I visited a high-school robotics team entering the 2022 FRC game. They need one ball-shooting robot a year, which they assemble, drive and repair themselves. It also has to climb at the end of the match.

**Playing**
- Collect 241 mm, 270 g balls from carpet, hold two, and score in a goal 2,642 mm high, from 1 m and from 3 m away.
- Drive at 4 m/s. In a shoving match the wheels should slip before the motors stall.
- Climb onto a 42 mm rung 1,530 mm up, then onto two more, each 610 mm further on and 390 mm higher. It must stay up when power is cut.

**Competition limits**
- Frame perimeter: 3,048 mm at most.
- At the start everything sits inside the frame and under 1,320 mm. Later it may reach 406 mm beyond the frame, and 1,676 mm high while on the floor.
- Mass: 56.7 kg without battery and bumpers.
- Bumpers all round, as prescribed: plywood boards 127 ± 13 mm tall, two rows of 66 mm foam noodle, cloth. No board may span more than 203 mm unbacked.

**Given equipment**
- 12 V lead battery, 181 x 76 x 167 mm, 5.8 kg; 120 A main breaker; 16 motor branches of 40 A; the prescribed controller and radio.
- Compressed air is allowed: stored at 8.3 bar, used at 4.1 bar.

**Use**
- Indoors, dry, with hard collisions. Matches are short and the pit breaks between them are too. Battery, bumpers and a drive motor must each come out without dismantling the rest.

**Shop**
School workshop plus sponsors and trade suppliers: welding, casting, 3D printing, moulding, machining, sheet work, routing, extrusions, sewing, and the usual robotics catalogues.

---

## What the match fixes

Frame and mechanisms at 53.7 kg, battery 5.8 kg and bumpers 7.5 kg make 67 kg, or 657 N. Swinging on a rung, I allow 1,000 N over four hook plates. With a grip of 1.1 on carpet, the wheels slip at 657/2 x 1.1 x 0.0508 = 18 N m a side.

The ball sets the layout. A 260 mm channel runs up the middle, the climbing arms and gearboxes stand beside it, and the wheels run outside the rails. That gives a frame of 627 x 710 mm. Balls enter at the front and leave toward the rear.

## Choices that shape the robot

| Question | Chosen | Alternative, and why it loses |
|---|---|---|
| Wheels | Six, centre pair 3 mm low | Four, 540 mm apart: scrub takes 657 x 1.1 x 0.27 = 195 N m, and full traction gives only 208 |
| Intake swing | Four-bar linkage | One pivot, where the rear links have theirs: stowing turns the inner roller's shaft 18 mm into the tower's front edge |
| Throw | Flywheel against driven hood rollers | Plain sheet hood: the ball rolls along it and leaves at about 580 rpm of backspin |
| Further rungs | Moving arms plus fixed hooks | A second pair of powered arms: all 16 motor branches are taken |

## Six wheels that still turn

The robot rests on its centre and rear wheels, 270 mm apart, which halves the scrub. Three motors a side drive the centre axle through 56/12 x 46/30 = 7.2:1, and belts take it to the end axles. Free speed is 6,380/7.16 rpm on 101.6 mm wheels: 4.7 m/s.

The motors lie under the ball floor. Spigoted standoffs, a dowel and a bearing pilot locate the gearbox plates, so the gear centres don't depend on screw clearance.

## Over the bumper and up the middle

The bumper's top is at 159.5 mm, so the ball floor is at 159. Swung out, the front roller squeezes a ball 13 mm against the bumper and lifts it over. Its wheels run at up to 8.5 m/s, faster than the robot drives. Two upright wheels, 204 mm apart, pull the ball into the channel. A curved ramp holds it against the indexer with 13 mm of squeeze, and a kicker keeps the first ball back until the shot.

The intake plates and links are polycarbonate, and air holds them out, so the intake gives way in a collision.

## A throw squeezed from both sides

Flywheel and hood rollers leave 301 - 50.8 - 25.4 = 225 mm for the ball, a 16 mm squeeze. The hood has two positions, launching at 79° and 59°. From a release height of 0.76 m, 3 m at 59° needs 7.3 m/s; 1 m at 79°, from 0.71 m, needs 6.5.

If the ball leaves at only half the rim speed, that is 2,750 rpm. Wheels and discs then store about 70 J, of which the ball takes 7. The shaft is steel, with its discs beside the bearings, to keep whirl above running speed.

## From rung to rung

The arms telescope. With 560 mm of lift the hook's mouth is at 1,582 mm, 31 above the first rung, and its top at 1,647. The winch pulls the robot up, and the arms tilt to lay the rung in the fixed hooks. They then lean back 31.5° and extend 600 mm to the next rung.

Each rope turns round a sheave at its arm's pivot, so tilting hardly changes its length. A fixed hook plate sees 250 N x 284 mm = 71 N m where it narrows to 63 mm: 36 MPa.

A sprung pawl drops into a 24-tooth ratchet on the winch shaft when power fails. One tooth is 15°, or 3.7 mm of rope. Air lifts the pawl to let the arms out.

## What each axis needs and gets

| Axis | Needs | Gets |
|---|---|---|
| Drive, a side | 18 N m at slip | 13.5 at 40 A, 28 at 80 A |
| Intake lift | 4.5 kg x 9.81 x 0.277 m = 12.2 N m | 13.6 N m, two 19 mm cylinders |
| Flywheel | 2,750 rpm | About 0.4 s at 1.26 N m |
| Hood | About 7 N m | 22 N m |
| Arm tilt, each | About 5 N m for the arm alone; with the robot hanging, still to be worked out from its centre of gravity | 28 N m, 32 mm cylinder |
| Winch | 657 N + two 33 N springs | 1,620 N at 40 A, through 20:1 |

## Pieces for a single robot

At one a year nothing repays tooling, so most pieces start from stock sections or flat sheet.

| Pieces | Material | Process, and what it asks |
|---|---|---|
| Rails, posts, braces, arms | 6061-T6 tube | Saw, drill in jigs: straight holes through both walls |
| Tower, hood and hook plates, gussets, pan | 6061-T6 sheet | Laser; bearing seats cut small, then bored |
| Gearbox plates | 6061-T6, 6.35 mm | Mill seats and locating holes in one set-up |
| Ramp, tray, hood back | 5052-H32 | Laser, then bend or roll |
| Roller shafts | 7075-T6 hex bar | Saw, face, tap the ends |
| Flywheel shaft, discs, ratchet, pawl | C45 | Turn or laser |
| Most spacers, sheaves | Acetal | Saw or turn |
| Arm guides, light pulleys | PA12 | Powder sintering: allow running play |
| Intake plates, links, side panels | Polycarbonate | Mill |
| Bumper | Plywood, foam, cloth | Saw, wrap, staple |

Motors, gears, belts, bearings, wheels, cylinders and electrics are bought.

## Wires past moving joints

The battery feeds plug, breaker and distribution board in 13 mm² cable; each motor has a 3.3 mm² pair. Guards carry wires over the front belts. The intake motor's leads follow a link, with slack at each pin, and the hood's hang in a loop. Hoses cross behind the tower. Screws through polycarbonate have dry locking patches, because liquid thread locker cracks it.

## Building it, and work in the pits

Frame first, then axles, belts and gearboxes, then base electrics. The tower is built on the bench and riveted to the cross tubes. Winch, posts, arms, side panels and wheels follow, then the bumper, and last the intake. In the pits the bumper lifts off and on over the stowed intake.

Four screws from above free the bumper. The battery needs its strap and plug undone. With the bumper off, a drive motor is unscrewed from the side and leaves through a window in the belly pan. On each side the front one and the lowest each come out alone. The motors stand 90° apart round the layshaft, with 1 mm between them, and are turned so that every screw lies at least 3.3 mm outside the centre wheel's tread. With the lowest 6° further down and turned 12° less, one of its screws would be 46.8 mm from the axle, behind the 50.8 mm radius of the wheel, which would have to come off first. The upper rear one sits right above the lowest, so it can only follow it. The model has no way out for it alone, and I must ask the team whether it may come out after the lowest. Four screws free the hatch over the boards.

## Check against the brief

| Target | Verdict |
|---|---|
| Perimeter 3,048 | Met: about 2,680, over the rear gussets |
| Start inside frame, under 1,320 | Met: intake 3.6 inside, hooks at 1,106 |
| 1,676 high on the floor | Met only while the controller holds the lift to 560 mm: 1,647. The full 600 would reach 1,687 |
| 406 beyond the frame | Intake met: 342. Arms to be tested: 390, about 400 with guide play |
| 56.7 kg | To be tested: 53.7 estimated |
| 4 m/s, slip before stall | Speed met: 4.7 m/s is without load, but at 4 m/s the six motors can still push with over 500 N, far more than rolling takes. Slip met: 28 N m against 18, in short pushes only, as 40 A gives 13.5 |
| Collect and hold two | To be tested |
| Goal from 1 m and 3 m | Speed available; accuracy to be tested |
| Three rungs | First in reach; the transfers to be tested |
| Hold without power | Met at rest, by fixed hooks at 36 MPa or ratchet: 1,066 N x 14/32 = 466 N on 5.3 x 4.6 mm of tooth, 19 MPa. For a power cut while the pawl is lifted, its shock load is to be calculated, then tested |
| Bumper boards | Met: 132 tall, longest span 197 |
| Hard collisions | Not shown: 67 kg at 4 m/s brings 536 J, at least 8 kN over 66 mm of foam; frame and bumper mounts must be calculated for it |
| 16 branches | Met, none spare |
| Air at 8.3 and 4.1 bar | Met: tanks rated 8.6, regulator at 4.1 |
| Pit access | Met for battery and bumpers, and for two drive motors a side once the bumper is off; missed for the upper rear one, which can only follow the lowest |

Weak spots: the arms' reach is close to the limit, and the intake lifts with only 11% in hand. That leaves out seal friction: before release the intake must be weighed and its lift recalculated, with larger cylinders if it falls short. If the arms measure over 406, their lift must stop sooner. After each transfer the robot swings, so the driver has to time the next reach.

design.py (build123d, millimetres) builds the pieces and their assembly, and ends with product, the parts list, where each made piece names the folder of its shop programs. Its other words: bodies: what moves as one, the first standing still; joins: how the copies of a body hold; joints: a tree, each at 0 in the pose drawn; stops: copies that meet at the end of a range; loops: pins that close a linkage; couples: gears, screws, belts and cables; rolls: how it runs on the floor; cables: drawn only; order: each copy with the way it comes from, and how far; show: about six seconds of the product at work; along: threaded on before the wire is fixed; yearly: how many are made in a year; spec: the ratings, loads, sizes and flows of such a product; drives: what moves each axis; tools: tool points with their payload. Part 1 of 4:

FILE: design.py
"""FRC ball-shooting robot, 2022 game: six-wheel base, four-bar intake, hooded flywheel and a two-arm climber.

The intake points to -y and the shooter throws to +y. Pairs of numbers are (y, z) in the robot's side view, and
an x is a distance from the middle plane. Side plates are sketched in that side view.
"""
from collections import defaultdict
from contextlib import contextmanager
from math import acos, atan2, cos, degrees, dist, pi, radians, sin, sqrt, tan

from build123d import *


def polar(origin, length, angle):
    """The point at a length and an angle from another."""
    return origin[0] + length * cos(radians(angle)), origin[1] + length * sin(radians(angle))


def heading(start, end):
    return degrees(atan2(end[1] - start[1], end[0] - start[0]))


def ring_of(centre, radius, count, first=0):
    return [polar(centre, radius, first + 360 * k / count) for k in range(count)]


# ---- Stock, holes and fits ----
SIDES = (-1, 1)
SIDE_NAME = {-1: "left", 1: "right"}
INCH = 25.4
WALL, THIN_WALL = 3, 1.6
SHEET, THIN_SHEET, PLATE, POLY = 3, 2, 6.35, 6  # aluminium sheets and plate, and thick polycarbonate
ANGLE_LEG, CLEAT_HOLE = 32, 19
RIVET_D, RIVET_HOLE = 4.8, 5.1
CLEAR = {4: 4.5, 5: 5.5, 6: 6.6}
NO_8, NO_10 = 4.17, 4.83  # the motors' own threads, 8-32 UNC and 10-32 UNF
PITCH = {4: 0.7, 5: 0.8, 6: 1, NO_8: INCH / 32, NO_10: INCH / 32}
TAP_DEPTH, DRILL_DEPTH, TAPPED_THROUGH = 16, 20, 46  # shorter standoffs are tapped right through
LEAD = 0.5  # chamfer on turned ends
DRILL_POINT = tan(radians(31))  # the height of a 118 degree point over its radius
HEX, HEX_BORE = 12.7, 12.8  # 1/2 inch hex shafting
HEX_CORNERS, HEX_END_R, HEX_LEAD = HEX / cos(radians(30)), 7.5, 1.5
BEARING_D, BEARING_BODY, FLANGE_D, FLANGE_T = 28.575, 6.35, 31.1, 1.6  # FR8ZZ with hex bore
SMALL_D, SMALL_BODY, SMALL_FLANGE, JOURNAL_D = 22.225, 5.55, 24.6, 9.525  # FR6ZZ
BEARING_SEAT, SMALL_SEAT, FLANGE_HOLE, SHIM = 28.56, 22.21, 33, 0.3  # a light press; the flange and the shaft's stack keep each bearing in
SEATS, SEAT_LEAD = (BEARING_SEAT, SMALL_SEAT), 0.3
HEX_MOUTH, SPLINE_MOUTH = 15.4, 9  # across the lead-in of a hex and of a splined bore
CRUSH_D, CRUSH_WALL, CRUSH_HOLE = 8, 0.9, 8.2  # sleeves that keep a bolt from crushing a tube
PRINT_PLAY = 0.3
SPACER_D, SPACER_WALL, SHORT_SPACER, WHEEL_GAP = 19.05, 2, 10.4, 21.6
STANDOFF_D = 10
STUD_D, STUD_COLLAR, EYE_D, EYE_PLAY = 10, 16, 10.1, 0.3  # the play is on each side of an eye
TAB, TAB_PLAY, TAB_PROUD = 30, 0.3, 1.5
MODULE, BACKLASH, GEAR_W = INCH / 20, 0.15, 9.525  # stock gears of 20 DP with a 3/8 inch face
BELT_PITCH, PITCH_OFFSET, BELT_BACK = 5, 0.57, 1.7  # HTD 5M
RIM, NARROW_PULLEY, WIDE_PULLEY = 1.5, 15, 19
NARROW_BELT_AT = 8  # from a narrow pulley's inner end to the middle of its belt
MOTOR_D, MOTOR_L, MOTOR_PILOT, MOTOR_BOLTS = 60, 81, 19.05, 50.8  # CIM motor face
MOTOR_SHAFT, MOTOR_COLLAR, MOTOR_SHAFT_L, MOTOR_TAP = 8, 4, 34, 12
SPLINE_T, SPLINE_ROOT, SPLINE_GROOVE, SPLINE_PLAY = 14, 6.8, 0.8, 0.06
SHORT_MOTOR_SCREW, LONG_MOTOR_SCREW = 9.5, 15.9  # 3/8 and 5/8 inch
PILOT_HOLE = 19.2
GEARHEAD, GEARHEAD_L, GEARHEAD_RATIO = 44.5, 40, 5
OUTPUT_COLLAR, OUTPUT_L = SHEET + FLANGE_T, 30
ROLLER_SPAN = 105  # between two 18-tooth pulleys on a 300 belt
RUNG_D = 42  # 1-1/4 inch schedule 40 pipe

# ---- Frame and drive ----
WHEEL_D, WHEEL_BASE, CENTRE_DROP = 101.6, 270, 3
AXLE_Z = WHEEL_D / 2
AXLE, REAR_AXLE = (0, AXLE_Z), (WHEEL_BASE, AXLE_Z)
# The centre axle lies CENTRE_DROP under the line of the other two, so the robot turns on half its wheelbase; at rest the front wheels are the free ones
FRONT_AXLE = (-sqrt(WHEEL_BASE ** 2 - (2 * CENTRE_DROP) ** 2), AXLE_Z + 2 * CENTRE_DROP)
RAIL_X = 250
RAIL_IN, RAIL_OUT = RAIL_X - INCH / 2, RAIL_X + INCH / 2
RAIL_BOTTOM, RAIL_TOP = AXLE_Z - INCH, AXLE_Z + INCH
BACKER, BACKER_L, BACKER_Y = 2 * INCH, 50, (-112, 135)  # blocks between the wheels; no side bumper spans more than the rules' 203
FRAME_W, FRAME_L = 2 * (RAIL_OUT + BACKER), 710
RAIL_END = FRAME_L / 2 - INCH
END_Y = RAIL_END + INCH / 2
CROSS_Y = (-129, 228)
DECK = RAIL_TOP + INCH
CLEAT_L, CLEAT_Z = 44, (AXLE_Z - 11, AXLE_Z + 11)
CORNER_Y = RAIL_END - CLEAT_HOLE
PAN_RAIL_Y, PAN_END_X = (-290, -200, -40, 50, 140, 290), (-210, -90, 0, 90, 210)
PAN_GRID, PAN_RIB = 38, 9
SERVICE_X, SERVICE_Y = (38, 222), (-38, 95)  # a window under each gearbox, through which its motors come out
GUARD_Y, GUARD_W, GUARD_IN, GUARD_RIVETS = -95, 38, 150, (-9, 41)  # a shelf that carries the wires over the front belt
PINION_T, FIRST_T, SECOND_T, AXLE_T = 12, 56, 30, 46  # 7.2:1 in two stages
PINION_W, AXLE_SPACER = 19.05, 11.9
DRIVE_PULLEY_T = 24
LAY_ANGLE, DRIVE_MOTOR_ANGLES, DRIVE_MOTOR_TURNS = 55, (142, 52, -38), (42, 138, 70)  # the centre wheel covers none of their screws
LAY = polar(AXLE, MODULE * (SECOND_T + AXLE_T) / 2, LAY_ANGLE)
DRIVE_MOTORS = [polar(LAY, MODULE * (PINION_T + FIRST_T) / 2, angle) for angle in DRIVE_MOTOR_ANGLES]
DRIVE_SCREWS = sorted(screw for at, turn in zip(DRIVE_MOTORS, DRIVE_MOTOR_TURNS) for screw in ring_of(at, MOTOR_BOLTS / 2, 2, turn))
KEY_HOLE = 8  # lets a hex key through to a drive motor's screw
REAR_PULLEY_X = RAIL_IN - FLANGE_T - SHORT_SPACER - WIDE_PULLEY
FRONT_PULLEY_X = REAR_PULLEY_X - WIDE_PULLEY
AXLE_GEAR_X = FRONT_PULLEY_X - GEAR_W
BOX_IN, BOX_OUT = AXLE_GEAR_X - AXLE_SPACER, RAIL_IN - PLATE  # between the gearbox plates
MOTOR_PLATE_X = BOX_IN - PLATE
WHEEL_X = RAIL_OUT + FLANGE_T + SHORT_SPACER
AXLE_END = WHEEL_X + INCH
BOX_LOW, BOX_HIGH, BOX_TAIL = [(-60, AXLE_Z), (100, AXLE_Z)], [(-50, 140), (100, 150)], (170, AXLE_Z)
FLANGE_PILOT, DOWEL, DOWEL_D, DOWEL_L = 31.2, (135, AXLE_Z), 6, 10  # the rail's bearing and a dowel locate the gearbox plate
LOCATOR_D, SPIGOT_D, SPIGOT_L, SPIGOT_PLAY = 14, 10, 3, 0.04  # the two upper standoffs locate the motor plate

SIDE_GAP, END_GAP, BOARD_T, NOODLE_D, NOODLE_BORE, CLOTH = 3, 6, 18, 66, 22, 1.5
BOARD_H, BOARD_Z = 2 * NOODLE_D, 26
BOARD_X, BOARD_Y = FRAME_W / 2 + SIDE_GAP, FRAME_L / 2 + END_GAP  # inner faces
BUMPER_Z, BUMPER_T = BOARD_Z + BOARD_H / 2, BOARD_T + NOODLE_D
CORNER_BRACE_Z, CORNER_BRACE_L, WOOD_SCREW_PITCH = 130, 54, 32
BRACKET_X, BRACKET_L, BRACKET_LEGS, BRACKET_SCREW_UP = 292, 44, (30, 25), 15  # on the end members' tips, where nothing stands above them
NUT_D, NUT_HOLE, NUT_FLANGE, NUT_L = 9, 9.1, 1.5, 13  # M6 rivet nuts, on whose flanges the brackets lie
BRACKET_Z = RAIL_TOP + NUT_FLANGE
PILOT_D, PILOT_L = 2.8, 14
END_STAPLES, SIDE_STAPLES = (-280, -95, 95, 280), (-320, -110, 110, 320)

# ---- Tower and ball path ----
TOWER_IN = 130
TOWER_OUT = TOWER_IN + SHEET
TOWER_POST_X = TOWER_OUT + INCH / 2
TOWER_POST_L = 432
TOWER_RIVET_Z = (125, 215, 330, 520)
FOOT_RIVETS = [(0, -INCH / 2), (50, -INCH / 2), (0, 12), (0, 45)]  # from the middle of a tower post's foot
SOFT_D, SMALL_SOFT_D = 76.2, 50.8
INDEXER, KICKER, FEED_MOTOR = (-78, 425), (196, 510), (190, 270)
MOUTH_ROLLER = polar(INDEXER, ROLLER_SPAN, 186)  # takes the ball from the centring wheels
RAMP_R, RAMP_FRONT, RAMP_TOP = 266, -125, 462  # squeezes the ball 13 against the indexer wheels
FLOOR_Z, RAMP_BACK = INDEXER[1] - RAMP_R, INDEXER[0] + RAMP_R
RAMP_TAB_Y, RAMP_TAB_Z = -97, 444
HATCH_FRONT, HATCH_HALF, HATCH_GAP = -350, 118, 1  # the floor ahead of the ramp lifts out over the boards
FLOOR_POSTS = [(side * x, y) for side in SIDES for x, y in ((70, -315), (108, -152))]
GUIDE_MIDDLE, GUIDE_L, GUIDE_ANGLE, GUIDE_TAB_AT = (-68, 543), 90, 112, 22  # squeezes the ball up to 19 against kicker and flywheel
FRONT_BAR = (CROSS_Y[0], 448)
RAMP_BAR_ANGLE = 45
RAMP_BAR = polar(INDEXER, RAMP_R + THIN_SHEET + HEX / 2, RAMP_BAR_ANGLE - 90)
CENTRING_X, CENTRING_Y, CENTRING_Z = 153, -302, 268  # the gearmotor's face; its wheel grips the ball just above the middle
SHELF_W, SHELF_H, SHELF_L, SHELF_X, SHELF_Y = 2 * INCH, 1.5 * INCH, 128, TOWER_IN - SHEET, -264  # the shelves are the ball's side guides too
SHELF_HOLES, SHELF_RIVET_Z = (0, 27, 54), CENTRING_Z - 21
SHELF_RIVETS = [(SHELF_Y + along, SHELF_RIVET_Z) for along in SHELF_HOLES]
FLYWHEEL, FLYWHEEL_D, DISC_D, DISC_T, DISC_LEAD = (175, 675), 101.6, 88, 9, 1
FLYWHEEL_MOTOR = polar(FLYWHEEL, 100, -72)
HUB_D, HUB_SEAT, HUB_SHOULDER_D, HUB_L, HUB_PLAY = 58, 58.2, 66, 7, 0.4
HUB_BOLTS = ring_of(FLYWHEEL, 22.5, 3, 90)  # hub
HOOD_IN = TOWER_OUT + 3
HOOD_OUT = HOOD_IN + SHEET
HOOD_R, HOOD_TRAVEL = 301, 20  # launch at 79 to 59 degrees
HOOD_UPPER = polar(FLYWHEEL, HOOD_R, 169)
HOOD_LOWER = polar(HOOD_UPPER, ROLLER_SPAN, -91)
HOOD_MOTOR = polar(HOOD_UPPER, 62.3, 112)  # on a 200 belt
HOOD_MOTOR_TURN = 60
HOOD_BARS = [polar(FLYWHEEL, 296.5, 179), (-122, 836), (-92, 910)]
HOOD_BACK_AT, HOOD_BACK_ANGLE, HOOD_BACK_H, HOOD_BACK_LEG = (-118, 877), 68, 54, 26
HOOD_BACK_HOLES = [(-16, 18), (16, 18)]  # along and up each leg
HOOD_BACK_RIVETS = [polar(polar(HOOD_BACK_AT, up, HOOD_BACK_ANGLE - 90), along, HOOD_BACK_ANGLE) for along, up in HOOD_BACK_HOLES]
HOOD_PIN = polar(FLYWHEEL, 215, 190)
HOOD_ANCHOR = (HOOD_PIN[0], HOOD_PIN[1] - 181)
HOOD_STUD = 9
HOOD_CYLINDER_X = HOOD_OUT + HOOD_STUD + EYE_PLAY + POLY / 2
CAMERA_Z, CAMERA_STRIP, CAMERA_TILT, CAMERA_TAB_W, CAMERA_TAB_L = 372, 30, 35, 96, 56
CAMERA_BEND, CAMERA_UP = 42, 30  # the bend above the strip's lower edge, and the camera above the bend
BARRIERS = [(-20, 290), (60, 500)]

# ---- Intake ----
CARRIAGE_IN = 241.4
CARRIAGE_OUT = CARRIAGE_IN + POLY
OUTER_ROLLER = (-578, 292)
MIDDLE_ROLLER = polar(OUTER_ROLLER, ROLLER_SPAN, 61)
INNER_ROLLER = polar(MIDDLE_ROLLER, 120, 30)
INTAKE_MOTOR = polar(INNER_ROLLER, 87.9, 37)  # on a 300 belt
FRONT_TIE, REAR_TIE = (-589, 425), (-402, 503)
NOSE_BOLTS = [(-594, 330), (-570, 352)]
GREEN_WHEELS = 9
FRONT_PIVOT, REAR_PIVOT = (-275, 180), (-175, 175)
LINK_L, LINK_W, LINK_CRANK = 330, 25, 72
FRONT_LINK_ANGLE, REAR_LINK_ANGLE = 127, 129
FRONT_PIN, REAR_PIN = polar(FRONT_PIVOT, LINK_L, FRONT_LINK_ANGLE), polar(REAR_PIVOT, LINK_L, REAR_LINK_ANGLE)
INTAKE_ROD_PIN = polar(REAR_PIVOT, LINK_CRANK, REAR_LINK_ANGLE)
# Stowed, the intake stands inside the frame; out, it squeezes a ball 13 against the foot of the bumper
INTAKE_STOWED, INTAKE_OUT = -47, 18  # the ends of the cylinders' stroke; a ball lifts the intake against the air
MOUNT_OUT, MOUNT_STUD = RAIL_OUT + SHEET, 5
LINK_X = MOUNT_OUT + MOUNT_STUD + EYE_PLAY
INTAKE_CYLINDER_X = LINK_X + POLY + HOOD_STUD + EYE_PLAY + POLY / 2

# ---- Climber ----
POST_Y, POST_TOP = RAIL_END, 1083
POST_FRONT = POST_Y - INCH
BRACE_FOOT, BRACE_LEAN = (-190, RAIL_TOP), 30
BRACE_L = (POST_FRONT - BRACE_FOOT[0]) / sin(radians(BRACE_LEAN))


def on_brace(length):
    return polar(BRACE_FOOT, length, 90 - BRACE_LEAN)


BRACE_MOUNT_AT, BRACE_PANEL_AT, BRACE_ANCHOR_AT, BRACE_GUSSET_AT = (50, 110), (175, 255), 328.5, (880, 930)
INTAKE_ANCHOR = on_brace(BRACE_ANCHOR_AT)
MOUNT_RAIL_RIVETS = [(y, z) for y in (-CORNER_Y, -225) for z in CLEAT_Z] + [(-160, AXLE_Z)]
POST_RAIL_RIVETS = [(CORNER_Y, z) for z in CLEAT_Z]
POST_FOOT_RIVETS = [(POST_Y + across, z) for across in (-13, 13) for z in (125, 155)]
POST_HEAD_RIVETS = [(POST_Y - 13, 865), (POST_Y - 13, 935)]
HEEL_POST_Z = (95, 115, 205, 228)  # a gusset across the robot holds each post's foot to the end member
HEEL_TUBE_RIVETS = [(x, z) for x in (142, RAIL_X) for z in CLEAT_Z]
PANEL_RAIL_RIVETS = [(70, 68), (95, 68), (200, 68)]
FIXED_HOOK_RIVETS = [(POST_Y + across, z) for across in (-13, 13) for z in (967, 1018, 1069)]
FIXED_HOOK_TIES = [(-12, 1082), (190, 1070)]
ARM_X, ARM_PIVOT = 205, (0, 230)
# Hanging in the fixed hooks, the arms reach the next rung (610 on and 390 up) within the rules' 406 beyond the frame
ARM_TILT, LIFT_IN, LIFT_OUT = 31.5, -22, 600  # drawn right in, the arms pass the rung 7 under the fixed hooks' lips
HAND_OVER, UPRIGHT_TRAVEL = 5, 560  # the tilt that puts a rung in the fixed hooks, and the lift that stays under 1676 on the floor
HOOK_BOTTOM, CAP_GUIDE = 985, 25
ARM_TUBE, ARM_BOTTOM, ARM_TOP = 38.1, 195, HOOK_BOTTOM + LIFT_IN - CAP_GUIDE
ARM_IN, ARM_OUT = ARM_X - ARM_TUBE / 2, ARM_X + ARM_TUBE / 2
ARM_PIN_D, ROPE_HOLE_D, ROPE_HOLE_Z, SHEAVE_D, SHEAVE_W = 12, 18, 219, 28, 34
ARM_PIN_BORE = ARM_PIN_D + 0.1
CAP_WALL, CAP_LAP, SLIDE_PLAY = 4, 30, 0.8
CAP_RIVET_Z = ARM_TOP - CAP_LAP / 2
COIL_D, COIL_W, TAPE_Y = 38, 19, -14  # the spring's tape runs down between the two tubes
SPOOL = (TAPE_Y - COIL_D / 2, ARM_TOP + 22)
SLIDER_L, ROPE_PIN_D, ROPE_PIN_L, ROPE_PIN_UP = 66, 6, 32, 14
TAPE_RIVET_UP, MAGNET_UP, MAGNET_D, MAGNET_T = 38, 38, 10, 3
INNER_BOTTOM, INNER_TOP = ARM_TOP - LIFT_OUT - SLIDER_L, 1035
HOOK_RIVETS, HOOK_TIE = [(-5, 993), (5, 1004), (-5, 1016), (5, 1027)], (-128, 1053)
CRANK_PIN, TILT_ANCHOR = (135, 342), (286, 845)
TILT_X = RAIL_OUT - HOOD_STUD - EYE_PLAY - POLY / 2  # behind the brace, so that the arm swings past inside it
CRANK_CLAMPS = [(way * (ARM_TUBE + STANDOFF_D) / 2, 400) for way in SIDES]
LIMIT_SWITCH = (28, INNER_BOTTOM + LIFT_IN + MAGNET_UP)
WINCH, WINCH_T, WINCH_PINION_T, WINCH_PINION_W = (160, 185), 72, 18, 15.875  # 20:1 with the gearheads
WINCH_MOTOR = polar(WINCH, MODULE * (WINCH_T + WINCH_PINION_T) / 2, -90)
WINCH_GEAR_X = TOWER_OUT + FLANGE_T + SHORT_SPACER
DRUM_X = WINCH_GEAR_X + GEAR_W + WHEEL_GAP
DRUM_D, DRUM_FLANGE_D, DRUM_FLANGE, DRUM_BOSS, ROPE_D, KNOT_HOLE = 25, 42, 4, 2, 3, 4
RATCHET_T, RATCHET_TIP, RATCHET_ROOT, RATCHET_W = 24, 38, 32, 6
PAWL_X, PAWL_TAIL, PAWL_LIFT = TOWER_OUT + MOUNT_STUD + EYE_PLAY, 50, 15  # the pawl turns on the end of the ramp's bar
PAWL_BACK, PAWL_UP = 1.8, 1.4  # from a tooth's root to the pawl's nose, once the winch has taken the load off it
PAWL_PIN = polar(RAMP_BAR, PAWL_TAIL, 180)
TANK_X, TANK_Y, TANK_Z, TANK_D, TANK_L = 272, POST_FRONT - 43, 195, 66, 305
CLIP_Z, ACCESS_HOLE = (TANK_Z + 60, TANK_Z + TANK_L - 60), 11

# ---- Air cylinders: barrel diameter, bore, rod diameter, barrel length from the rear eye, stroke ----
SMALL_CYLINDER, LARGE_CYLINDER, LOCK_CYLINDER = (22, 19, 6.4, 148, 76), (36, 32, 11, 240, 76), (19, 16, 6, 75, 13)
SMALL_CYLINDER_SHUT, LARGE_CYLINDER_SHUT, LOCK_CYLINDER_SHUT = 180, dist(TILT_ANCHOR, CRANK_PIN) - 0.3, 95  # eye to eye
CYLINDERS = {"Small": (SMALL_CYLINDER, SMALL_CYLINDER_SHUT), "Large": (LARGE_CYLINDER, LARGE_CYLINDER_SHUT),
             "Lock": (LOCK_CYLINDER, LOCK_CYLINDER_SHUT)}
LOCK_ANCHOR = polar(PAWL_PIN, LOCK_CYLINDER_SHUT, 90)

# ---- Electrics and air: half the spacing of each unit's holes, and its place ----
UNIT_HOLES = {"Controller": (58, 58), "Distribution board": (85, 45), "Compressor": (18, 45), "Gyro": (12, 0), "Pneumatics module": (28, 0),
              "Valve manifold": (38, 0), "Regulator": (14, 0), "Signal lamp": (14, 0), "Main breaker": (0, 28), "Voltage module": (22, 0),
              "Radio": (45, 0), "Camera": (36, 0), "Light barrier": (13, 0), "Limit switch": (9, 0), "Battery plug": (10, 0)}
PAN_UNITS = {"Distribution board": (20, -240), "Compressor": (-135, -248), "Gyro": (-50, 130)}
PANEL_UNITS = {-1: {"Valve manifold": (45, 205), "Pneumatics module": (40, 280), "Regulator": (160, 275), "Signal lamp": (150, 198)},
               1: {"Controller": (132, 215), "Voltage module": (10, 205), "Radio": (135, 335)}}
PANEL_TOP = {-1: 332, 1: 380}
SUPPLY_UNITS, SUPPLY_RIVET_Z = {"Battery plug": (34, 325), "Main breaker": (-42, 315)}, (278, 355)  # behind the right rear tower post: (inward from it, z)
LEAD_D, LINE_D = 8, 6  # the battery's leads and the compressor's line
RUN_Z, RUN_CLIPS_Y, CLIP_FOOT = 118, (95, 195), 13  # the line runs through two clips on the left panel
LEAD_X, LEAD_CLIPS_Y = 9, (-25, 55)  # and each lead through two in the middle of the pan
LEAD_RIVETS = [(side * (LEAD_X + CLIP_FOOT), y) for side in SIDES for y in LEAD_CLIPS_Y]
RUN_X = MOUNT_OUT + THIN_WALL + LEAD_D / 2
RUN_RIVETS = [(y, RUN_Z - CLIP_FOOT) for y in RUN_CLIPS_Y]
BATTERY = (181, 76, 167)
TRAY_H, TRAY_PLAY, TRAY_RIVET_X, STRAP_W, STRAP_FOOT = 110, 0.5, 60, 25, 28
BATTERY_Y, BATTERY_STOP_X = RAIL_END - TRAY_PLAY - BATTERY[1] / 2, 40
BATTERY_STOP_Y = RAIL_END - 2 * TRAY_PLAY - BATTERY[1]
TRAY_HALF = BATTERY[0] / 2 + TRAY_PLAY + SHEET
BEND_R = 3


# ======== Features that many pieces share ========
BASE = (Align.CENTER, Align.CENTER, Align.MIN)
TOP = (Align.CENTER, Align.CENTER, Align.MAX)


def outline(corners, radius=0):
    """A polygon with round corners; a corner's third number is a radius of its own."""
    with BuildSketch() as sketch:
        Polygon(*[corner[:2] for corner in corners], align=None)
        for corner in corners:
            if corner_radius := corner[2] if len(corner) > 2 else radius:
                fillet(sketch.vertices().sort_by_distance((*corner[:2], 0))[0], corner_radius)
    return sketch.sketch


def hexagon(flats):
    with BuildSketch() as sketch:
        RegularPolygon(flats / 2, 6, major_radius=False)
    return sketch.sketch


def spline(play=0):
    """The section of a motor's splined shaft or, with play, of a bore for it."""
    with BuildSketch() as sketch:
        Circle((MOTOR_SHAFT + play) / 2)
        with PolarLocations((SPLINE_ROOT + play) / 2, SPLINE_T):
            Rectangle(1, SPLINE_GROOVE - play, align=(Align.MIN, Align.CENTER), mode=Mode.SUBTRACT)
    return sketch.sketch


def motor_holes(centre, turn=0):
    """The pilot and screw holes of a CIM motor face."""
    return [(PILOT_HOLE, [centre]), (CLEAR[5], ring_of(centre, MOTOR_BOLTS / 2, 2, turn))]


def unit_holes(unit, centre=(0, 0)):
    across, along = UNIT_HOLES[unit]
    return sorted({(centre[0] + i * across, centre[1] + j * along) for i in SIDES for j in SIDES})


def seat_edges(piece):
    return [edge for edge in piece.edges().filter_by(GeomType.CIRCLE) if edge.is_closed and round(2 * edge.radius, 3) in SEATS]


def lead_ins(mouth, length):
    """What a 90 degree countersink takes from each end of a bore along z."""
    with BuildPart() as cones:
        with Locations(Location(), Location((0, 0, length), (180, 0, 0))):
            Cone(mouth / 2, mouth / 2 - 2, 2, align=BASE)
    return cones.part


def flat_plate(shape, thickness, holes=(), windows=(), slots=()):
    """A plate with holes (diameter, centres), windows (sketches) and slots for tabs (centre, angle, thickness)."""
    with BuildPart() as plate:
        with BuildSketch():
            add(shape)
            for window in windows:
                add(window, mode=Mode.SUBTRACT)
            for centre, angle, tab in slots:
                with Locations(centre):
                    Rectangle(TAB + 2 * TAB_PLAY, tab + 2 * TAB_PLAY, rotation=angle, mode=Mode.SUBTRACT)
            for diameter, centres in holes:
                with Locations(*centres):
                    Circle(diameter / 2, mode=Mode.SUBTRACT)
        extrude(amount=thickness, dir=(0, 0, 1))
        if seats := seat_edges(plate):
            chamfer(seats, SEAT_LEAD)
    return plate.part


def box_tube(width, depth, wall, length, across=(), through=(), mitres=None):
    """Rectangular tube along z from 0. Holes (diameter, centres) pass both walls: across along x at (y, z), through along y at (x, z)."""
    over = 2 * depth if mitres else 0
    with BuildPart() as tube:
        with BuildSketch(Plane.XY.offset(-over)):
            Rectangle(width, depth)
            Rectangle(width - 2 * wall, depth - 2 * wall, mode=Mode.SUBTRACT)
        extrude(amount=length + 2 * over)
        if mitres:
            for end, angle, keep in zip((0, length), mitres, (Keep.TOP, Keep.BOTTOM)):
                split(bisect_by=Plane((0, 0, end), z_dir=(0, -sin(radians(angle)), cos(radians(angle)))), keep=keep)
        for plane, holes in ((Plane.YZ, across), (Plane.XZ, through)):
            if holes:
                with BuildSketch(plane):
                    for diameter, centres in holes:
                        with Locations(*centres):
                            Circle(diameter / 2)
                extrude(amount=max(width, depth), both=True, mode=Mode.SUBTRACT)
        if seats := [edge for edge in seat_edges(tube) if abs(edge.arc_center.X) > (width - wall) / 2]:
            chamfer(seats, SEAT_LEAD)
    return tube.part


def angle_piece(legs, length, x_leg_holes, y_leg_holes):
    """Angle along z about 0, its heel on the axis. Holes (diameter, centres) lie at (distance from the heel, z); those for wood screws are countersunk."""
    with BuildPart() as angle:
        with BuildSketch():
            Rectangle(legs[0], SHEET, align=Align.MIN)
            Rectangle(SHEET, legs[1], align=Align.MIN)
        extrude(amount=length / 2, both=True)
        for holes, spot, turn in ((x_leg_holes, lambda out, z: (out, SHEET, z), (-90, 0, 0)),
                                  (y_leg_holes, lambda out, z: (SHEET, out, z), (0, 90, 0))):
            for diameter, centres in holes:
                with Locations(*[Location(spot(*centre), turn) for centre in centres]):
                    if diameter == CLEAR[4]:
                        CounterSinkHole(diameter / 2, 4, SHEET + 1, 90)
                    else:
                        Hole(diameter / 2, SHEET + 1)
    return angle.part


def tapped_hole(thread, depth=TAP_DEPTH):
    """The room of a blind tapped hole that opens at z = 0 and runs up."""
    core, floor = (thread - PITCH[thread]) / 2, depth + DRILL_DEPTH - TAP_DEPTH
    with BuildPart() as hole:
        with BuildSketch(Plane.XZ):
            Polygon((0, 0), (thread / 2, 0), (thread / 2, depth), (core, depth), (core, floor), (0, floor + core * DRILL_POINT), align=None)
        revolve(axis=Axis.Z)
    return hole.part


def chamfered(radius, length, lead=LEAD):
    """The outline (radius, z) of a bar with both ends chamfered."""
    return [(radius - lead, 0), (radius, lead), (radius, length - lead), (radius - lead, length)]


def end_profile(radius, length, lead=LEAD, bore=0):
    """Half the section of such a bar."""
    with BuildSketch(Plane.XZ) as sketch:
        Polygon((bore / 2, 0), *chamfered(radius, length, lead), (bore / 2, length), align=None)
    return sketch.sketch


def hex_bar(length):
    """Hex shaft along z from 0, chamfered and tapped M6 at both ends."""
    with BuildPart() as bar:
        extrude(hexagon(HEX), amount=length)
        revolve(end_profile(HEX_END_R, length, HEX_LEAD), axis=Axis.Z, mode=Mode.INTERSECT)
        with Locations(Location(), Location((0, 0, length), (180, 0, 0))):
            add(tapped_hole(6), mode=Mode.SUBTRACT)
    return bar.part


def round_bar(diameter, length, thread):
    """Round standoff along z from 0; a short one is tapped right through."""
    with BuildPart() as bar:
        revolve(end_profile(diameter / 2, length), axis=Axis.Z)
        if length < TAPPED_THROUGH:
            Cylinder(thread / 2, length, align=BASE, mode=Mode.SUBTRACT)
        else:
            with Locations(Location(), Location((0, 0, length), (180, 0, 0))):
                add(tapped_hole(thread), mode=Mode.SUBTRACT)
    return bar.part


def sleeve(length, diameter=SPACER_D, wall=SPACER_WALL):
    with BuildPart() as tube:
        with BuildSketch():
            Circle(diameter / 2)
            Circle(diameter / 2 - wall, mode=Mode.SUBTRACT)
        extrude(amount=length)
    return tube.part


def turned(profile):
    """A piece turned about z from its (radius, z) outline."""
    with BuildPart() as piece:
        with BuildSketch(Plane.XZ):
            Polygon(*profile, align=None)
        revolve(axis=Axis.Z)
    return piece.part


def stud_profile(collar, journal=POLY + 2 * EYE_PLAY):
    """A pivot stud: a collar that sets the distance and a journal for a link or a cylinder's eye, on an M6 bolt."""
    bore, end = CLEAR[6] / 2, collar + journal
    return [(bore, 0), (STUD_COLLAR / 2, 0), (STUD_COLLAR / 2, collar), (STUD_D / 2, collar), (STUD_D / 2, end - 0.4), (STUD_D / 2 - 0.4, end),
            (bore, end)]


def spur_gear(teeth, width=GEAR_W, holes=(), splined=False):
    """Involute gear of 20 degrees, with a tooth on +x."""
    pitch_r, pressure = MODULE * teeth / 2, radians(20)
    base_r, tip_r, root_r = pitch_r * cos(pressure), pitch_r + MODULE, pitch_r - 1.25 * MODULE

    def half_tooth(radius):
        roll = acos(min(base_r / radius, 1))
        thickness = MODULE * pi / 2 - BACKLASH
        return degrees(thickness / 2 / pitch_r + tan(pressure) - pressure - tan(roll) + roll)

    radii = [root_r, (root_r + tip_r) / 2, tip_r] if base_r <= root_r + 0.3 else [root_r, base_r, (2 * base_r + tip_r) / 3, tip_r]
    with BuildPart() as gear:
        with BuildSketch():
            with BuildLine():
                for tooth in range(teeth):
                    middle = 360 * tooth / teeth
                    rising, falling = ([polar((0, 0), radius, middle + way * half_tooth(radius)) for radius in radii] for way in SIDES)
                    for flank in (rising, falling):
                        ThreePointArc(*flank[-3:])
                        if len(flank) > 3:
                            Line(*flank[:2])
                    RadiusArc(rising[-1], falling[-1], -tip_r)
                    RadiusArc(falling[0], polar((0, 0), root_r, middle + 360 / teeth - half_tooth(root_r)), -root_r)
            make_face()
            add(spline(SPLINE_PLAY) if splined else hexagon(HEX_BORE), mode=Mode.SUBTRACT)
            for diameter, centres in holes:
                with Locations(*centres):
                    Circle(diameter / 2, mode=Mode.SUBTRACT)
        extrude(amount=width, dir=(0, 0, 1))
        add(lead_ins(SPLINE_MOUTH if splined else HEX_MOUTH, width), mode=Mode.SUBTRACT)
    return gear.part


def pulley_radius(teeth):
    return teeth * BELT_PITCH / 2 / pi - PITCH_OFFSET


def pulley(teeth, length, start, end, hub=SPACER_D, bore=HEX + PRINT_PLAY, splined=False):
    """HTD 5M pulley on a hub: its two flanges lie from start to end."""
    radius = pulley_radius(teeth)
    with BuildPart() as wheel:
        with BuildSketch(Plane.XY.offset(start)):
            Circle(radius)
            with PolarLocations(radius - 0.1, teeth):
                SlotOverall(4.2, 3.1, mode=Mode.SUBTRACT)
        extrude(amount=end - start)
        with Locations((0, 0, start), (0, 0, end - RIM)):
            Cylinder(radius + 2.5, RIM, align=BASE)
        Cylinder(hub / 2, length, align=BASE)
        extrude(spline(SPLINE_PLAY) if splined else hexagon(bore), amount=length, dir=(0, 0, 1), mode=Mode.SUBTRACT)
        add(lead_ins(SPLINE_MOUTH if splined else HEX_MOUTH, length), mode=Mode.SUBTRACT)
    return wheel.part


def belt(first, second, teeth, width):
    """A toothed belt's back, about z = 0: from a pulley at the origin to one on +x."""
    span, (r1, r2) = dist(first, second), map(pulley_radius, teeth)
    leave = degrees(acos((r1 - r2) / span))
    with BuildPart() as band:
        with BuildSketch():
            for grow, mode in ((BELT_BACK, Mode.ADD), (0, Mode.SUBTRACT)):
                near, far = ([polar(centre, radius + grow, way * leave) for way in SIDES] for centre, radius in (((0, 0), r1), ((span, 0), r2)))
                with BuildLine():
                    ThreePointArc(near[0], (-r1 - grow, 0), near[1])
                    Line(near[1], far[1])
                    ThreePointArc(far[1], (span + r2 + grow, 0), far[0])
                    Line(far[0], near[0])
                make_face(mode=mode)
        extrude(amount=width / 2, both=True)
    return band.part


def padding(length, closed_ends, grow=0):
    """The shape of a bumper's board and foam, along x and rising to +z."""
    with BuildPart() as pad:
        Box(length + 2 * grow * closed_ends, BOARD_H + 2 * grow, BUMPER_T + grow, align=BASE)
        edges = pad.edges().group_by(Axis.Z)
        fillet(edges[-1] + edges[1] if closed_ends else edges[-1].filter_by(Axis.X), NOODLE_D / 2 + grow)
    return pad.part


def cover(length, closed_ends):
    """The cloth that is drawn over it."""
    with BuildPart() as cloth:
        add(padding(length, closed_ends, CLOTH))
        add(padding(length, closed_ends), mode=Mode.SUBTRACT)
    return cloth.part


def board(length, screws):
    """Bumper board along x, its inner face on z = 0, with pilot holes for wood screws."""
    with BuildPart() as wood:
        Box(length, BOARD_H, BOARD_T, align=BASE)
        with Locations(*screws):
            add(turned([(0, 0), (PILOT_D / 2, 0), (PILOT_D / 2, PILOT_L), (0, PILOT_L + PILOT_D / 2 * DRILL_POINT)]), mode=Mode.SUBTRACT)
    return wood.part


def channel(half_width, height, length):
    """Sheet bent to a U about the y axis, its outer faces on z = 0 and x = +-half_width."""
    with BuildPart() as bent:
        with BuildSketch(Plane.XZ):
            for inset, mode in ((0, Mode.ADD), (SHEET, Mode.SUBTRACT)):
                x, radius = half_width - inset, BEND_R + SHEET - inset
                add(outline([(-x, inset, radius), (x, inset, radius), (x, height), (-x, height)]), mode=mode)
        extrude(amount=length / 2, both=True)
    return bent.part


# ======== Frame and drive ========
def rail_spots(points):
    """Side-view points as they lie on a rail, whose z runs to the robot's +y and whose y points down."""
    return [(AXLE_Z - z, y + RAIL_END) for y, z in points]


GUARD_RIVETS_Y = [GUARD_Y + along for along in GUARD_RIVETS]
LOWEST_SCREW = min(DRIVE_SCREWS, key=lambda at: at[1])


def make_rail():
    rivets = MOUNT_RAIL_RIVETS + POST_RAIL_RIVETS + PANEL_RAIL_RIVETS
    return box_tube(INCH, 2 * INCH, WALL, 2 * RAIL_END,
                    across=[(BEARING_SEAT, rail_spots([FRONT_AXLE, AXLE, REAR_AXLE])), (RIVET_HOLE, rail_spots(rivets)),
                            (CRUSH_HOLE, rail_spots(BOX_LOW + [BOX_TAIL])), (DOWEL_D, rail_spots([DOWEL])), (KEY_HOLE, rail_spots([LOWEST_SCREW]))],
                    through=[(RIVET_HOLE, [(0, y + RAIL_END) for y in (*PAN_RAIL_Y, *GUARD_RIVETS_Y)]),
                             (CLEAR[5], [(0, y + RAIL_END) for y in CROSS_Y])])


def make_bumper_backer():
    return box_tube(BACKER, BACKER, WALL, BACKER_L, through=[(RIVET_HOLE, [(way * BACKER / 4, BACKER_L / 2) for way in SIDES])])


def make_belt_guard():
    """Sketched from the middle of the rail, x outward; its tail lies on the rail beside the gearbox. The spare holes take cable ties."""
    inner, edge, tail = GUARD_IN - RAIL_X, INCH / 2 - 1, GUARD_RIVETS[1] + 10
    shape = outline([(inner, -GUARD_W / 2), (edge, -GUARD_W / 2), (edge, tail), (-edge, tail), (-edge, GUARD_W / 2, 3), (inner, GUARD_W / 2)], 6)
    ties = [(x, way * (GUARD_W / 2 - 6)) for x in (inner + 12, -26) for way in SIDES]
    return flat_plate(shape, SHEET, [(RIVET_HOLE, [(0, along) for along in GUARD_RIVETS] + ties)])


def make_end_member():
    middle, cleat = FRAME_W / 2, RAIL_IN - CLEAT_HOLE
    rivets = [(cleat, z) for z in CLEAT_Z] + HEEL_TUBE_RIVETS
    return box_tube(INCH, 2 * INCH, WALL, FRAME_W,
                    across=[(RIVET_HOLE, [(z - AXLE_Z, middle + side * x) for side in SIDES for x, z in rivets])],
                    through=[(RIVET_HOLE, [(0, middle + x) for x in (*PAN_END_X, *(side * cleat for side in SIDES))]),
                             (NUT_HOLE, [(0, middle + side * BRACKET_X) for side in SIDES])])


def make_cross_tube():
    return box_tube(INCH, INCH, WALL, 2 * RAIL_OUT,
                    across=[(RIVET_HOLE, [(0, RAIL_OUT + side * (TOWER_POST_X + out)) for side in SIDES for out, up in FOOT_RIVETS if up < 0])],
                    through=[(CLEAR[5], [(0, RAIL_OUT + side * RAIL_X) for side in SIDES])])


def make_crush_sleeve():
    return sleeve(INCH, CRUSH_D, CRUSH_WALL)


def make_corner_cleat():
    holes = [(RIVET_HOLE, [(CLEAT_HOLE, z - AXLE_Z) for z in CLEAT_Z])]
    return angle_piece((ANGLE_LEG, ANGLE_LEG), CLEAT_L, holes, holes)


def make_cleat():
    holes = [(RIVET_HOLE, [(CLEAT_HOLE, 0)])]
    return angle_piece((ANGLE_LEG, ANGLE_LEG), 24, holes, holes)


PAN_RIVETS = [(side * RAIL_X, y) for side in SIDES for y in PAN_RAIL_Y] + [(x, way * END_Y) for way in SIDES for x in PAN_END_X]
BACKER_RIVETS = [(side * (RAIL_OUT + BACKER / 2 + way * BACKER / 4), y) for side in SIDES for y in BACKER_Y for way in SIDES]
TRAY_RIVETS = [(side * TRAY_RIVET_X, BATTERY_Y + way * 22) for side in SIDES for way in SIDES]
STOP_RIVETS = [(side * BATTERY_STOP_X, BATTERY_STOP_Y - CLEAT_HOLE) for side in SIDES]
STRAP_RIVETS = [(side * (TRAY_HALF + STRAP_FOOT / 2), BATTERY_Y) for side in SIDES]
BATTERY_RIVETS = TRAY_RIVETS + STOP_RIVETS + STRAP_RIVETS
CROSS_BOLTS = [(side * RAIL_X, y) for side in SIDES for y in CROSS_Y]
BUMPER_BOLTS = [(side * BRACKET_X, way * END_Y) for side in SIDES for way in SIDES]


def make_belly_pan():
    screws = [hole for unit, at in PAN_UNITS.items() for hole in unit_holes(unit, at)]
    reach = PAN_GRID - PAN_RIB / sqrt(2)
    grid = [(i * PAN_GRID, j * PAN_GRID) for i in range(-5, 6) for j in range(-7, 7) if (i + j) % 2]
    free = [(x, y) for x, y in grid if not SERVICE_Y[0] - reach < y < SERVICE_Y[1] + reach
            and all(abs(x - u) + abs(y - v) > reach + 7 for u, v in screws + BATTERY_RIVETS + FLOOR_POSTS)]
    diamonds = [outline(ring_of(at, reach, 4), 5) for at in free]
    windows = [outline([(side * SERVICE_X[i], SERVICE_Y[j]) for i, j in ((0, 0), (1, 0), (1, 1), (0, 1))], 8) for side in SIDES]
    tabs = [(x, y + way * BACKER_L / 2) for y in BACKER_Y for x, way in ((RAIL_OUT, -1), (FRAME_W / 2, -1), (FRAME_W / 2, 1), (RAIL_OUT, 1))]
    right = [(RAIL_OUT, -FRAME_L / 2), *tabs, (RAIL_OUT, FRAME_L / 2)]
    holes = [(RIVET_HOLE, PAN_RIVETS + BACKER_RIVETS + BATTERY_RIVETS + LEAD_RIVETS), (CLEAR[5], CROSS_BOLTS + FLOOR_POSTS), (CLEAR[4], screws)]
    return flat_plate(outline(right + [(-x, y) for x, y in reversed(right)], 4), SHEET, holes, diamonds + windows)


def make_gearbox_plate():
    """The gearbox's outer plate; it also carries the arm's pivot and the winch shaft. Its windows and two holes open the way to the motors' screws."""
    shape = outline([(-72, 30), (186, 30), (186, 208), (18, 248), (-18, 248), (-64, 148)], 10)
    windows = [outline([(62, 76), (168, 76), (168, 128), (62, 128)], 10),
               outline([(-24, 122), (40, 122), (72, 172), (122, 172), (122, 202), (2, 202)], 8)]
    return flat_plate(shape, PLATE, [(FLANGE_PILOT, [AXLE]), (DOWEL_D, [DOWEL]), (SMALL_SEAT, [LAY]), (BEARING_SEAT, [WINCH]), (SPIGOT_D, BOX_HIGH),
                                     (CLEAR[5], BOX_LOW + [BOX_TAIL]), (CLEAR[6], [ARM_PIVOT]), (KEY_HOLE, [DRIVE_SCREWS[0], LOWEST_SCREW])], windows)


def make_motor_plate():
    shape = outline([(-72, 30), (112, 30), (112, 160), (16, 246), (-18, 246), (-64, 148)], 10)
    motors = [hole for at, turn in zip(DRIVE_MOTORS, DRIVE_MOTOR_TURNS) for hole in motor_holes(at, turn)]
    return flat_plate(shape, PLATE, [(BEARING_SEAT, [AXLE]), (SMALL_SEAT, [LAY]), (CLEAR[5], BOX_LOW), (SPIGOT_D, BOX_HIGH),
                                     (CLEAR[6], [ARM_PIVOT]), *motors], [outline([(-28, 162), (78, 162), (2, 218)], 8)])


def make_gearbox_standoff():
    return round_bar(STANDOFF_D, BOX_OUT - BOX_IN, 5)


LOCATOR_L, SPIGOT_R = BOX_OUT - BOX_IN + 2 * SPIGOT_L, (SPIGOT_D - SPIGOT_PLAY) / 2
LOCATOR_END = [(SPIGOT_R - LEAD, 0), (SPIGOT_R, LEAD), (SPIGOT_R, SPIGOT_L), (LOCATOR_D / 2, SPIGOT_L)]


def make_locating_standoff():
    with BuildPart() as standoff:
        add(turned([(0, 0), *LOCATOR_END, *[(radius, LOCATOR_L - z) for radius, z in reversed(LOCATOR_END)], (0, LOCATOR_L)]))
        with Locations(Location(), Location((0, 0, LOCATOR_L), (180, 0, 0))):
            add(tapped_hole(5), mode=Mode.SUBTRACT)
    return standoff.part


LAY_HEX_L, LAY_JOURNAL_L, LIGHTENING_D = BOX_OUT - BOX_IN - 2 * (FLANGE_T + SHIM), 7, 14


def make_layshaft():
    with BuildPart() as shaft:
        revolve(end_profile(JOURNAL_D / 2, LAY_HEX_L + 2 * LAY_JOURNAL_L), axis=Axis.Z)
        with BuildSketch(Plane.XY.offset(LAY_JOURNAL_L)):
            add(hexagon(HEX))
        extrude(amount=LAY_HEX_L)
    return shaft.part


PINION_SPACER, PINION_SPACER_D = MOTOR_SHAFT_L - MOTOR_COLLAR - PINION_W, 11.5


def make_pinion_spacer():
    return sleeve(PINION_SPACER, PINION_SPACER_D, (PINION_SPACER_D - MOTOR_SHAFT - PRINT_PLAY) / 2)


def make_centre_axle():
    return hex_bar(AXLE_END - MOTOR_PLATE_X + FLANGE_T)


def make_front_axle():
    return hex_bar(AXLE_END - FRONT_PULLEY_X)


def make_rear_axle():
    return hex_bar(AXLE_END - REAR_PULLEY_X)


def make_short_spacer():
    return sleeve(SHORT_SPACER)


def make_centre_axle_spacer():
    return sleeve(AXLE_SPACER)


def make_front_axle_spacer():
    return sleeve(SHORT_SPACER + WIDE_PULLEY)


def make_layshaft_spacer():
    return sleeve(LAY_HEX_L - 2 * GEAR_W)


# ======== Bumper ========
BRACE_SCREW_Y = [CORNER_BRACE_Z - BUMPER_Z + way * WOOD_SCREW_PITCH / 2 for way in SIDES]
BRACKET_SCREW_Y = BRACKET_Z + BRACKET_SCREW_UP - BUMPER_Z
END_COVER_L = 2 * (BOARD_X + BUMPER_T)
END_NOODLE_L, SIDE_NOODLE_L = END_COVER_L - NOODLE_D, 2 * (BOARD_Y + BOARD_T)


def make_end_board():
    braces = [(side * (BOARD_X - CLEAT_HOLE), y) for side in SIDES for y in BRACE_SCREW_Y]
    brackets = [(side * BRACKET_X + way * WOOD_SCREW_PITCH / 2, BRACKET_SCREW_Y) for side in SIDES for way in SIDES]
    return board(2 * (BOARD_X + BOARD_T), braces + brackets)


def make_side_board():
    return board(2 * BOARD_Y, [(way * (BOARD_Y - CLEAT_HOLE), y) for way in SIDES for y in BRACE_SCREW_Y])


def make_corner_brace():
    holes = [(CLEAR[4], [(CLEAT_HOLE, way * WOOD_SCREW_PITCH / 2) for way in SIDES])]
    return angle_piece((ANGLE_LEG, ANGLE_LEG), CORNER_BRACE_L, holes, holes)


def make_bumper_bracket():
    return angle_piece(BRACKET_LEGS, BRACKET_L, [(CLEAR[6], [(BOARD_Y - END_Y, 0)])],
                       [(CLEAR[4], [(BRACKET_SCREW_UP, way * WOOD_SCREW_PITCH / 2) for way in SIDES])])


def make_end_noodle():
    return sleeve(END_NOODLE_L, NOODLE_D, (NOODLE_D - NOODLE_BORE) / 2)


def make_side_noodle():
    return sleeve(SIDE_NOODLE_L, NOODLE_D, (NOODLE_D - NOODLE_BORE) / 2)


def make_end_cover():
    return cover(END_COVER_L, True)


def make_side_cover():
    return cover(2 * BOARD_Y, False)


# ======== Tower, feeder and shooter ========
def make_tower_plate():
    """Both sides take the same plate, so each has the holes of the other's cylinders and sensors too."""
    front, back = CROSS_Y[0] - INCH / 2, CROSS_Y[1] + INCH / 2
    ear_tip, ear_top, ear_root = SHELF_Y - 11, CENTRING_Z - 1, SHELF_Y + SHELF_L / 2 + 4
    shape = outline([(ear_tip, 222), (-165, 165), (-150, DECK), (-66, DECK), (-62, 160), (110, 160), (114, DECK), (back, DECK), (back, 620, 40),
                     (215, 715, 40), (140, 745, 40), (0, 790, 40), (-80, 770), (-80, 590), (front, 560), (front, 462), (-210, 440, 24),
                     (ear_root, ear_top, 3), (ear_tip, ear_top)], 8)
    windows = [outline(corners, 9) for corners in ([(-104, 190), (0, 190), (-104, 300)], [(-104, 330), (-60, 320), (42, 320), (10, 420), (-104, 385)],
                                                   [(28, 190), (92, 190), (98, 295), (15, 295)], [(108, 325), (200, 325), (200, 410), (40, 425)])]
    windows.append(outline([(HOOD_PIN[0] + across, HOOD_PIN[1] + up) for across, up in ((-14, -12), (11, -12), (11, 88), (-14, 88))], 9))  # for the hood pin's nut
    slots = [((RAMP_TAB_Y, FLOOR_Z - THIN_SHEET / 2), 0, THIN_SHEET), ((RAMP_BACK + THIN_SHEET / 2, RAMP_TAB_Z), 90, THIN_SHEET)]
    slots += [(polar(GUIDE_MIDDLE, way * GUIDE_TAB_AT, GUIDE_ANGLE), GUIDE_ANGLE, SHEET) for way in SIDES]
    holes = [(BEARING_SEAT, [MOUTH_ROLLER, INDEXER, KICKER, FLYWHEEL, WINCH]),
             (RIVET_HOLE, [(y, z) for y in CROSS_Y for z in TOWER_RIVET_Z] + SHELF_RIVETS),
             (CLEAR[6], [FRONT_BAR, RAMP_BAR, HOOD_ANCHOR, LOCK_ANCHOR]), (CLEAR[5], HUB_BOLTS),
             (CLEAR[4], [hole for at in BARRIERS for hole in unit_holes("Light barrier", at)]), (10, BARRIERS), (28, [(-5, 555), (135, 470)]),
             *motor_holes(FLYWHEEL_MOTOR), *motor_holes(FEED_MOTOR, 45), *motor_holes(WINCH_MOTOR, 45)]
    return flat_plate(shape, SHEET, holes, windows, slots)


CAMERA_RIVET_Z = CAMERA_Z + CAMERA_STRIP / 2


def make_tower_post():
    return box_tube(INCH, INCH, THIN_WALL, TOWER_POST_L,
                    across=[(RIVET_HOLE, [(0, z - DECK) for z in TOWER_RIVET_Z]), (CRUSH_HOLE, [(0, FRONT_BAR[1] - DECK)])],
                    through=[(RIVET_HOLE, [spot for spot in FOOT_RIVETS if spot[1] > 0] + [(0, z - DECK) for z in (*SUPPLY_RIVET_Z, CAMERA_RIVET_Z)])])


def make_tower_gusset():
    return flat_plate(outline([(-INCH / 2, -INCH), (62, -INCH), (62, 0), (INCH / 2, 58), (-INCH / 2, 58)], 4), SHEET, [(RIVET_HOLE, FOOT_RIVETS)])


def make_tower_bar():
    return hex_bar(2 * TOWER_IN)


RAMP_HALF, TAB_END = TOWER_IN - TAB_PLAY, TOWER_OUT + TAB_PROUD


def make_ramp():
    """The ball floor, which curves up round the indexer wheels; its tabs stand in the tower plates."""
    with BuildPart() as ramp:
        with BuildSketch(Plane.YZ):
            for grow, mode in ((THIN_SHEET, Mode.ADD), (0, Mode.SUBTRACT)):
                add(outline([(RAMP_FRONT, FLOOR_Z - grow), (RAMP_BACK + grow, FLOOR_Z - grow, RAMP_R + grow), (RAMP_BACK + grow, RAMP_TOP),
                             (RAMP_FRONT, RAMP_TOP)]), mode=mode)
        extrude(amount=RAMP_HALF, both=True)
        with Locations((0, RAMP_TAB_Y, FLOOR_Z - THIN_SHEET / 2)):
            Box(2 * TAB_END, TAB, THIN_SHEET)
        with Locations((0, RAMP_BACK + THIN_SHEET / 2, RAMP_TAB_Z)):
            Box(2 * TAB_END, THIN_SHEET, TAB)
    return ramp.part


def make_floor_hatch():
    """The ball's floor between the centring wheels. Four screws free it, and open the way to the boards."""
    half, back = HATCH_HALF, RAMP_FRONT - HATCH_GAP
    return flat_plate(outline([(-half, HATCH_FRONT), (half, HATCH_FRONT), (half, back), (-half, back)], 8), POLY, [(CLEAR[5], FLOOR_POSTS)])


def make_floor_post():
    return round_bar(STANDOFF_D, FLOOR_Z - POLY - RAIL_BOTTOM, 5)

def make_ball_guide():
    with BuildPart() as guide:
        with BuildSketch():
            Rectangle(GUIDE_L, 2 * RAMP_HALF)
            with Locations((-GUIDE_TAB_AT, 0), (GUIDE_TAB_AT, 0)):
                Rectangle(TAB, 2 * TAB_END)
        extrude(amount=SHEET)
    return guide.part


def make_centring_shelf():
    """Both ends are drilled alike, so that one piece serves both sides."""
    motors = [hole for way in SIDES for hole in motor_holes((CENTRING_X - SHELF_X, way * (SHELF_Y - CENTRING_Y)), 45)]
    rivets = sorted({(CENTRING_Z + SHEET - SHELF_RIVET_Z, way * along) for along in SHELF_HOLES for way in SIDES})
    return angle_piece((SHELF_W, SHELF_H), SHELF_L, motors, [(RIVET_HOLE, rivets)])


TOWER_FREE, HOOD_FREE, INTAKE_FREE = (2 * (outer - BEARING_BODY) for outer in (TOWER_OUT, HOOD_OUT, CARRIAGE_OUT))  # between a roller's bearings
TOWER_PULLEY_X, HOOD_PULLEY_X, INTAKE_PULLEY_X = (outer + FLANGE_T for outer in (TOWER_OUT, HOOD_OUT, CARRIAGE_OUT))
FLYWHEEL_PULLEY_X = TOWER_PULLEY_X + SHORT_SPACER
TOWER_SPACER = (TOWER_FREE - 3 * INCH - 2 * WHEEL_GAP) / 2
PULLEY_SPACER = TOWER_SPACER - NARROW_PULLEY
FLYWHEEL_SPACER = TOWER_FREE / 2 - 2 * INCH - DISC_T - SHORT_SPACER
HOOD_SPACER = (HOOD_FREE - 3 * INCH) / 4
OUTER_SPACER = (INTAKE_FREE - GREEN_WHEELS * INCH - (GREEN_WHEELS - 1) * WHEEL_GAP) / 2
MIDDLE_SPACER, INNER_SPACER = (INTAKE_FREE - 4 * INCH) / 5, (INTAKE_FREE - 10 * INCH) / 8
ROLLER_T, LARGE_T, MOTOR_PULLEY_T = 18, 36, 12


def make_feeder_shaft():
    return hex_bar(2 * TOWER_PULLEY_X + NARROW_PULLEY)


def make_mouth_shaft():
    return hex_bar(2 * TOWER_PULLEY_X)


def make_flywheel_shaft():
    """Steel, with the discs next to its bearings: it whirls at 1.5 times the motors' free speed."""
    return hex_bar(2 * (FLYWHEEL_PULLEY_X + WIDE_PULLEY))


def make_inertia_disc():
    with BuildPart() as disc:
        revolve(end_profile(DISC_D / 2, DISC_T, DISC_LEAD), axis=Axis.Z)
        extrude(hexagon(HEX_BORE), amount=DISC_T, mode=Mode.SUBTRACT)
        add(lead_ins(HEX_MOUTH, DISC_T), mode=Mode.SUBTRACT)
    return disc.part


def make_tower_spacer():
    return sleeve(TOWER_SPACER)


def make_pulley_spacer():
    return sleeve(PULLEY_SPACER)


def make_flywheel_spacer():
    return sleeve(FLYWHEEL_SPACER)


def make_wheel_spacer():
    return sleeve(WHEEL_GAP)


def make_roller_pulley():
    return pulley(ROLLER_T, NARROW_PULLEY, 1, NARROW_PULLEY)


def make_large_pulley():
    return pulley(LARGE_T, NARROW_PULLEY, 1, NARROW_PULLEY)


HUB_PROFILE = [(FLANGE_HOLE / 2, 0), (HUB_SHOULDER_D / 2, 0), (HUB_SHOULDER_D / 2, HOOD_IN - TOWER_OUT - HUB_PLAY),
               (HUB_D / 2, HOOD_IN - TOWER_OUT - HUB_PLAY),
               (HUB_D / 2, HUB_L - 0.5), (HUB_D / 2 - 0.5, HUB_L), (FLANGE_HOLE / 2, HUB_L)]


def make_hood_hub():
    """The acetal ring round the flywheel's bearing on which the hood turns."""
    with BuildPart() as hub:
        add(turned(HUB_PROFILE))
        with PolarLocations(dist(FLYWHEEL, HUB_BOLTS[0]), len(HUB_BOLTS)):
            Hole(CLEAR[5] / 2)
    return hub.part


def make_hood_plate():
    shape = outline([(222, 632, 36), (222, 722, 40), (140, 748, 60), (8, 802, 80), (-72, 926), (-112, 922), (-180, 800, 30), (-146, 602, 20),
                     (-20, 606, 40)], 12)
    holes = [(HUB_SEAT, [FLYWHEEL]), (BEARING_SEAT, [HOOD_LOWER, HOOD_UPPER]), (CLEAR[6], HOOD_BARS + [HOOD_PIN]), (RIVET_HOLE, HOOD_BACK_RIVETS),
             (26, [(-28, 680), (-20, 738)]), *motor_holes(HOOD_MOTOR, HOOD_MOTOR_TURN)]
    return flat_plate(shape, SHEET, holes, [outline([(-88, 790), (-22, 790), (-72, 858)], 8)])


def make_hood_bar():
    return hex_bar(2 * HOOD_IN)


def hood_back_windows():
    """A row of triangles that leaves a truss."""
    return [outline([(x + along, way * up) for along, up in ((-24, -17), (24, -17), (0, 17))], 4) for x, way in zip(range(-96, 97, 32), (1, -1) * 4)]


def make_hood_back():
    with BuildPart() as back:
        add(channel(HOOD_IN, HOOD_BACK_LEG, HOOD_BACK_H))
        for window in hood_back_windows():
            extrude(window, amount=SHEET, dir=(0, 0, 1), mode=Mode.SUBTRACT)
        with BuildSketch(Plane.YZ):
            with Locations(*HOOD_BACK_HOLES):
                Circle(RIVET_HOLE / 2)
        extrude(amount=HOOD_IN, both=True, mode=Mode.SUBTRACT)
    return back.part


def make_lower_hood_shaft():
    return hex_bar(2 * HOOD_PULLEY_X + NARROW_PULLEY)


def make_upper_hood_shaft():
    return hex_bar(2 * (HOOD_PULLEY_X + NARROW_PULLEY))


def make_hood_spacer():
    return sleeve(HOOD_SPACER)


def make_short_stud():
    return turned(stud_profile(HOOD_STUD))


HOOD_ANCHOR_STUD = HOOD_STUD + HOOD_OUT - TOWER_OUT


def make_medium_stud():
    return turned(stud_profile(HOOD_ANCHOR_STUD))


CAMERA_HALF = TOWER_OUT + INCH
CAMERA_FACE = Pos(0, CAMERA_BEND, -BEND_R) * Rot(-CAMERA_TILT, 0, 0) * Pos(0, CAMERA_UP, BEND_R + SHEET)
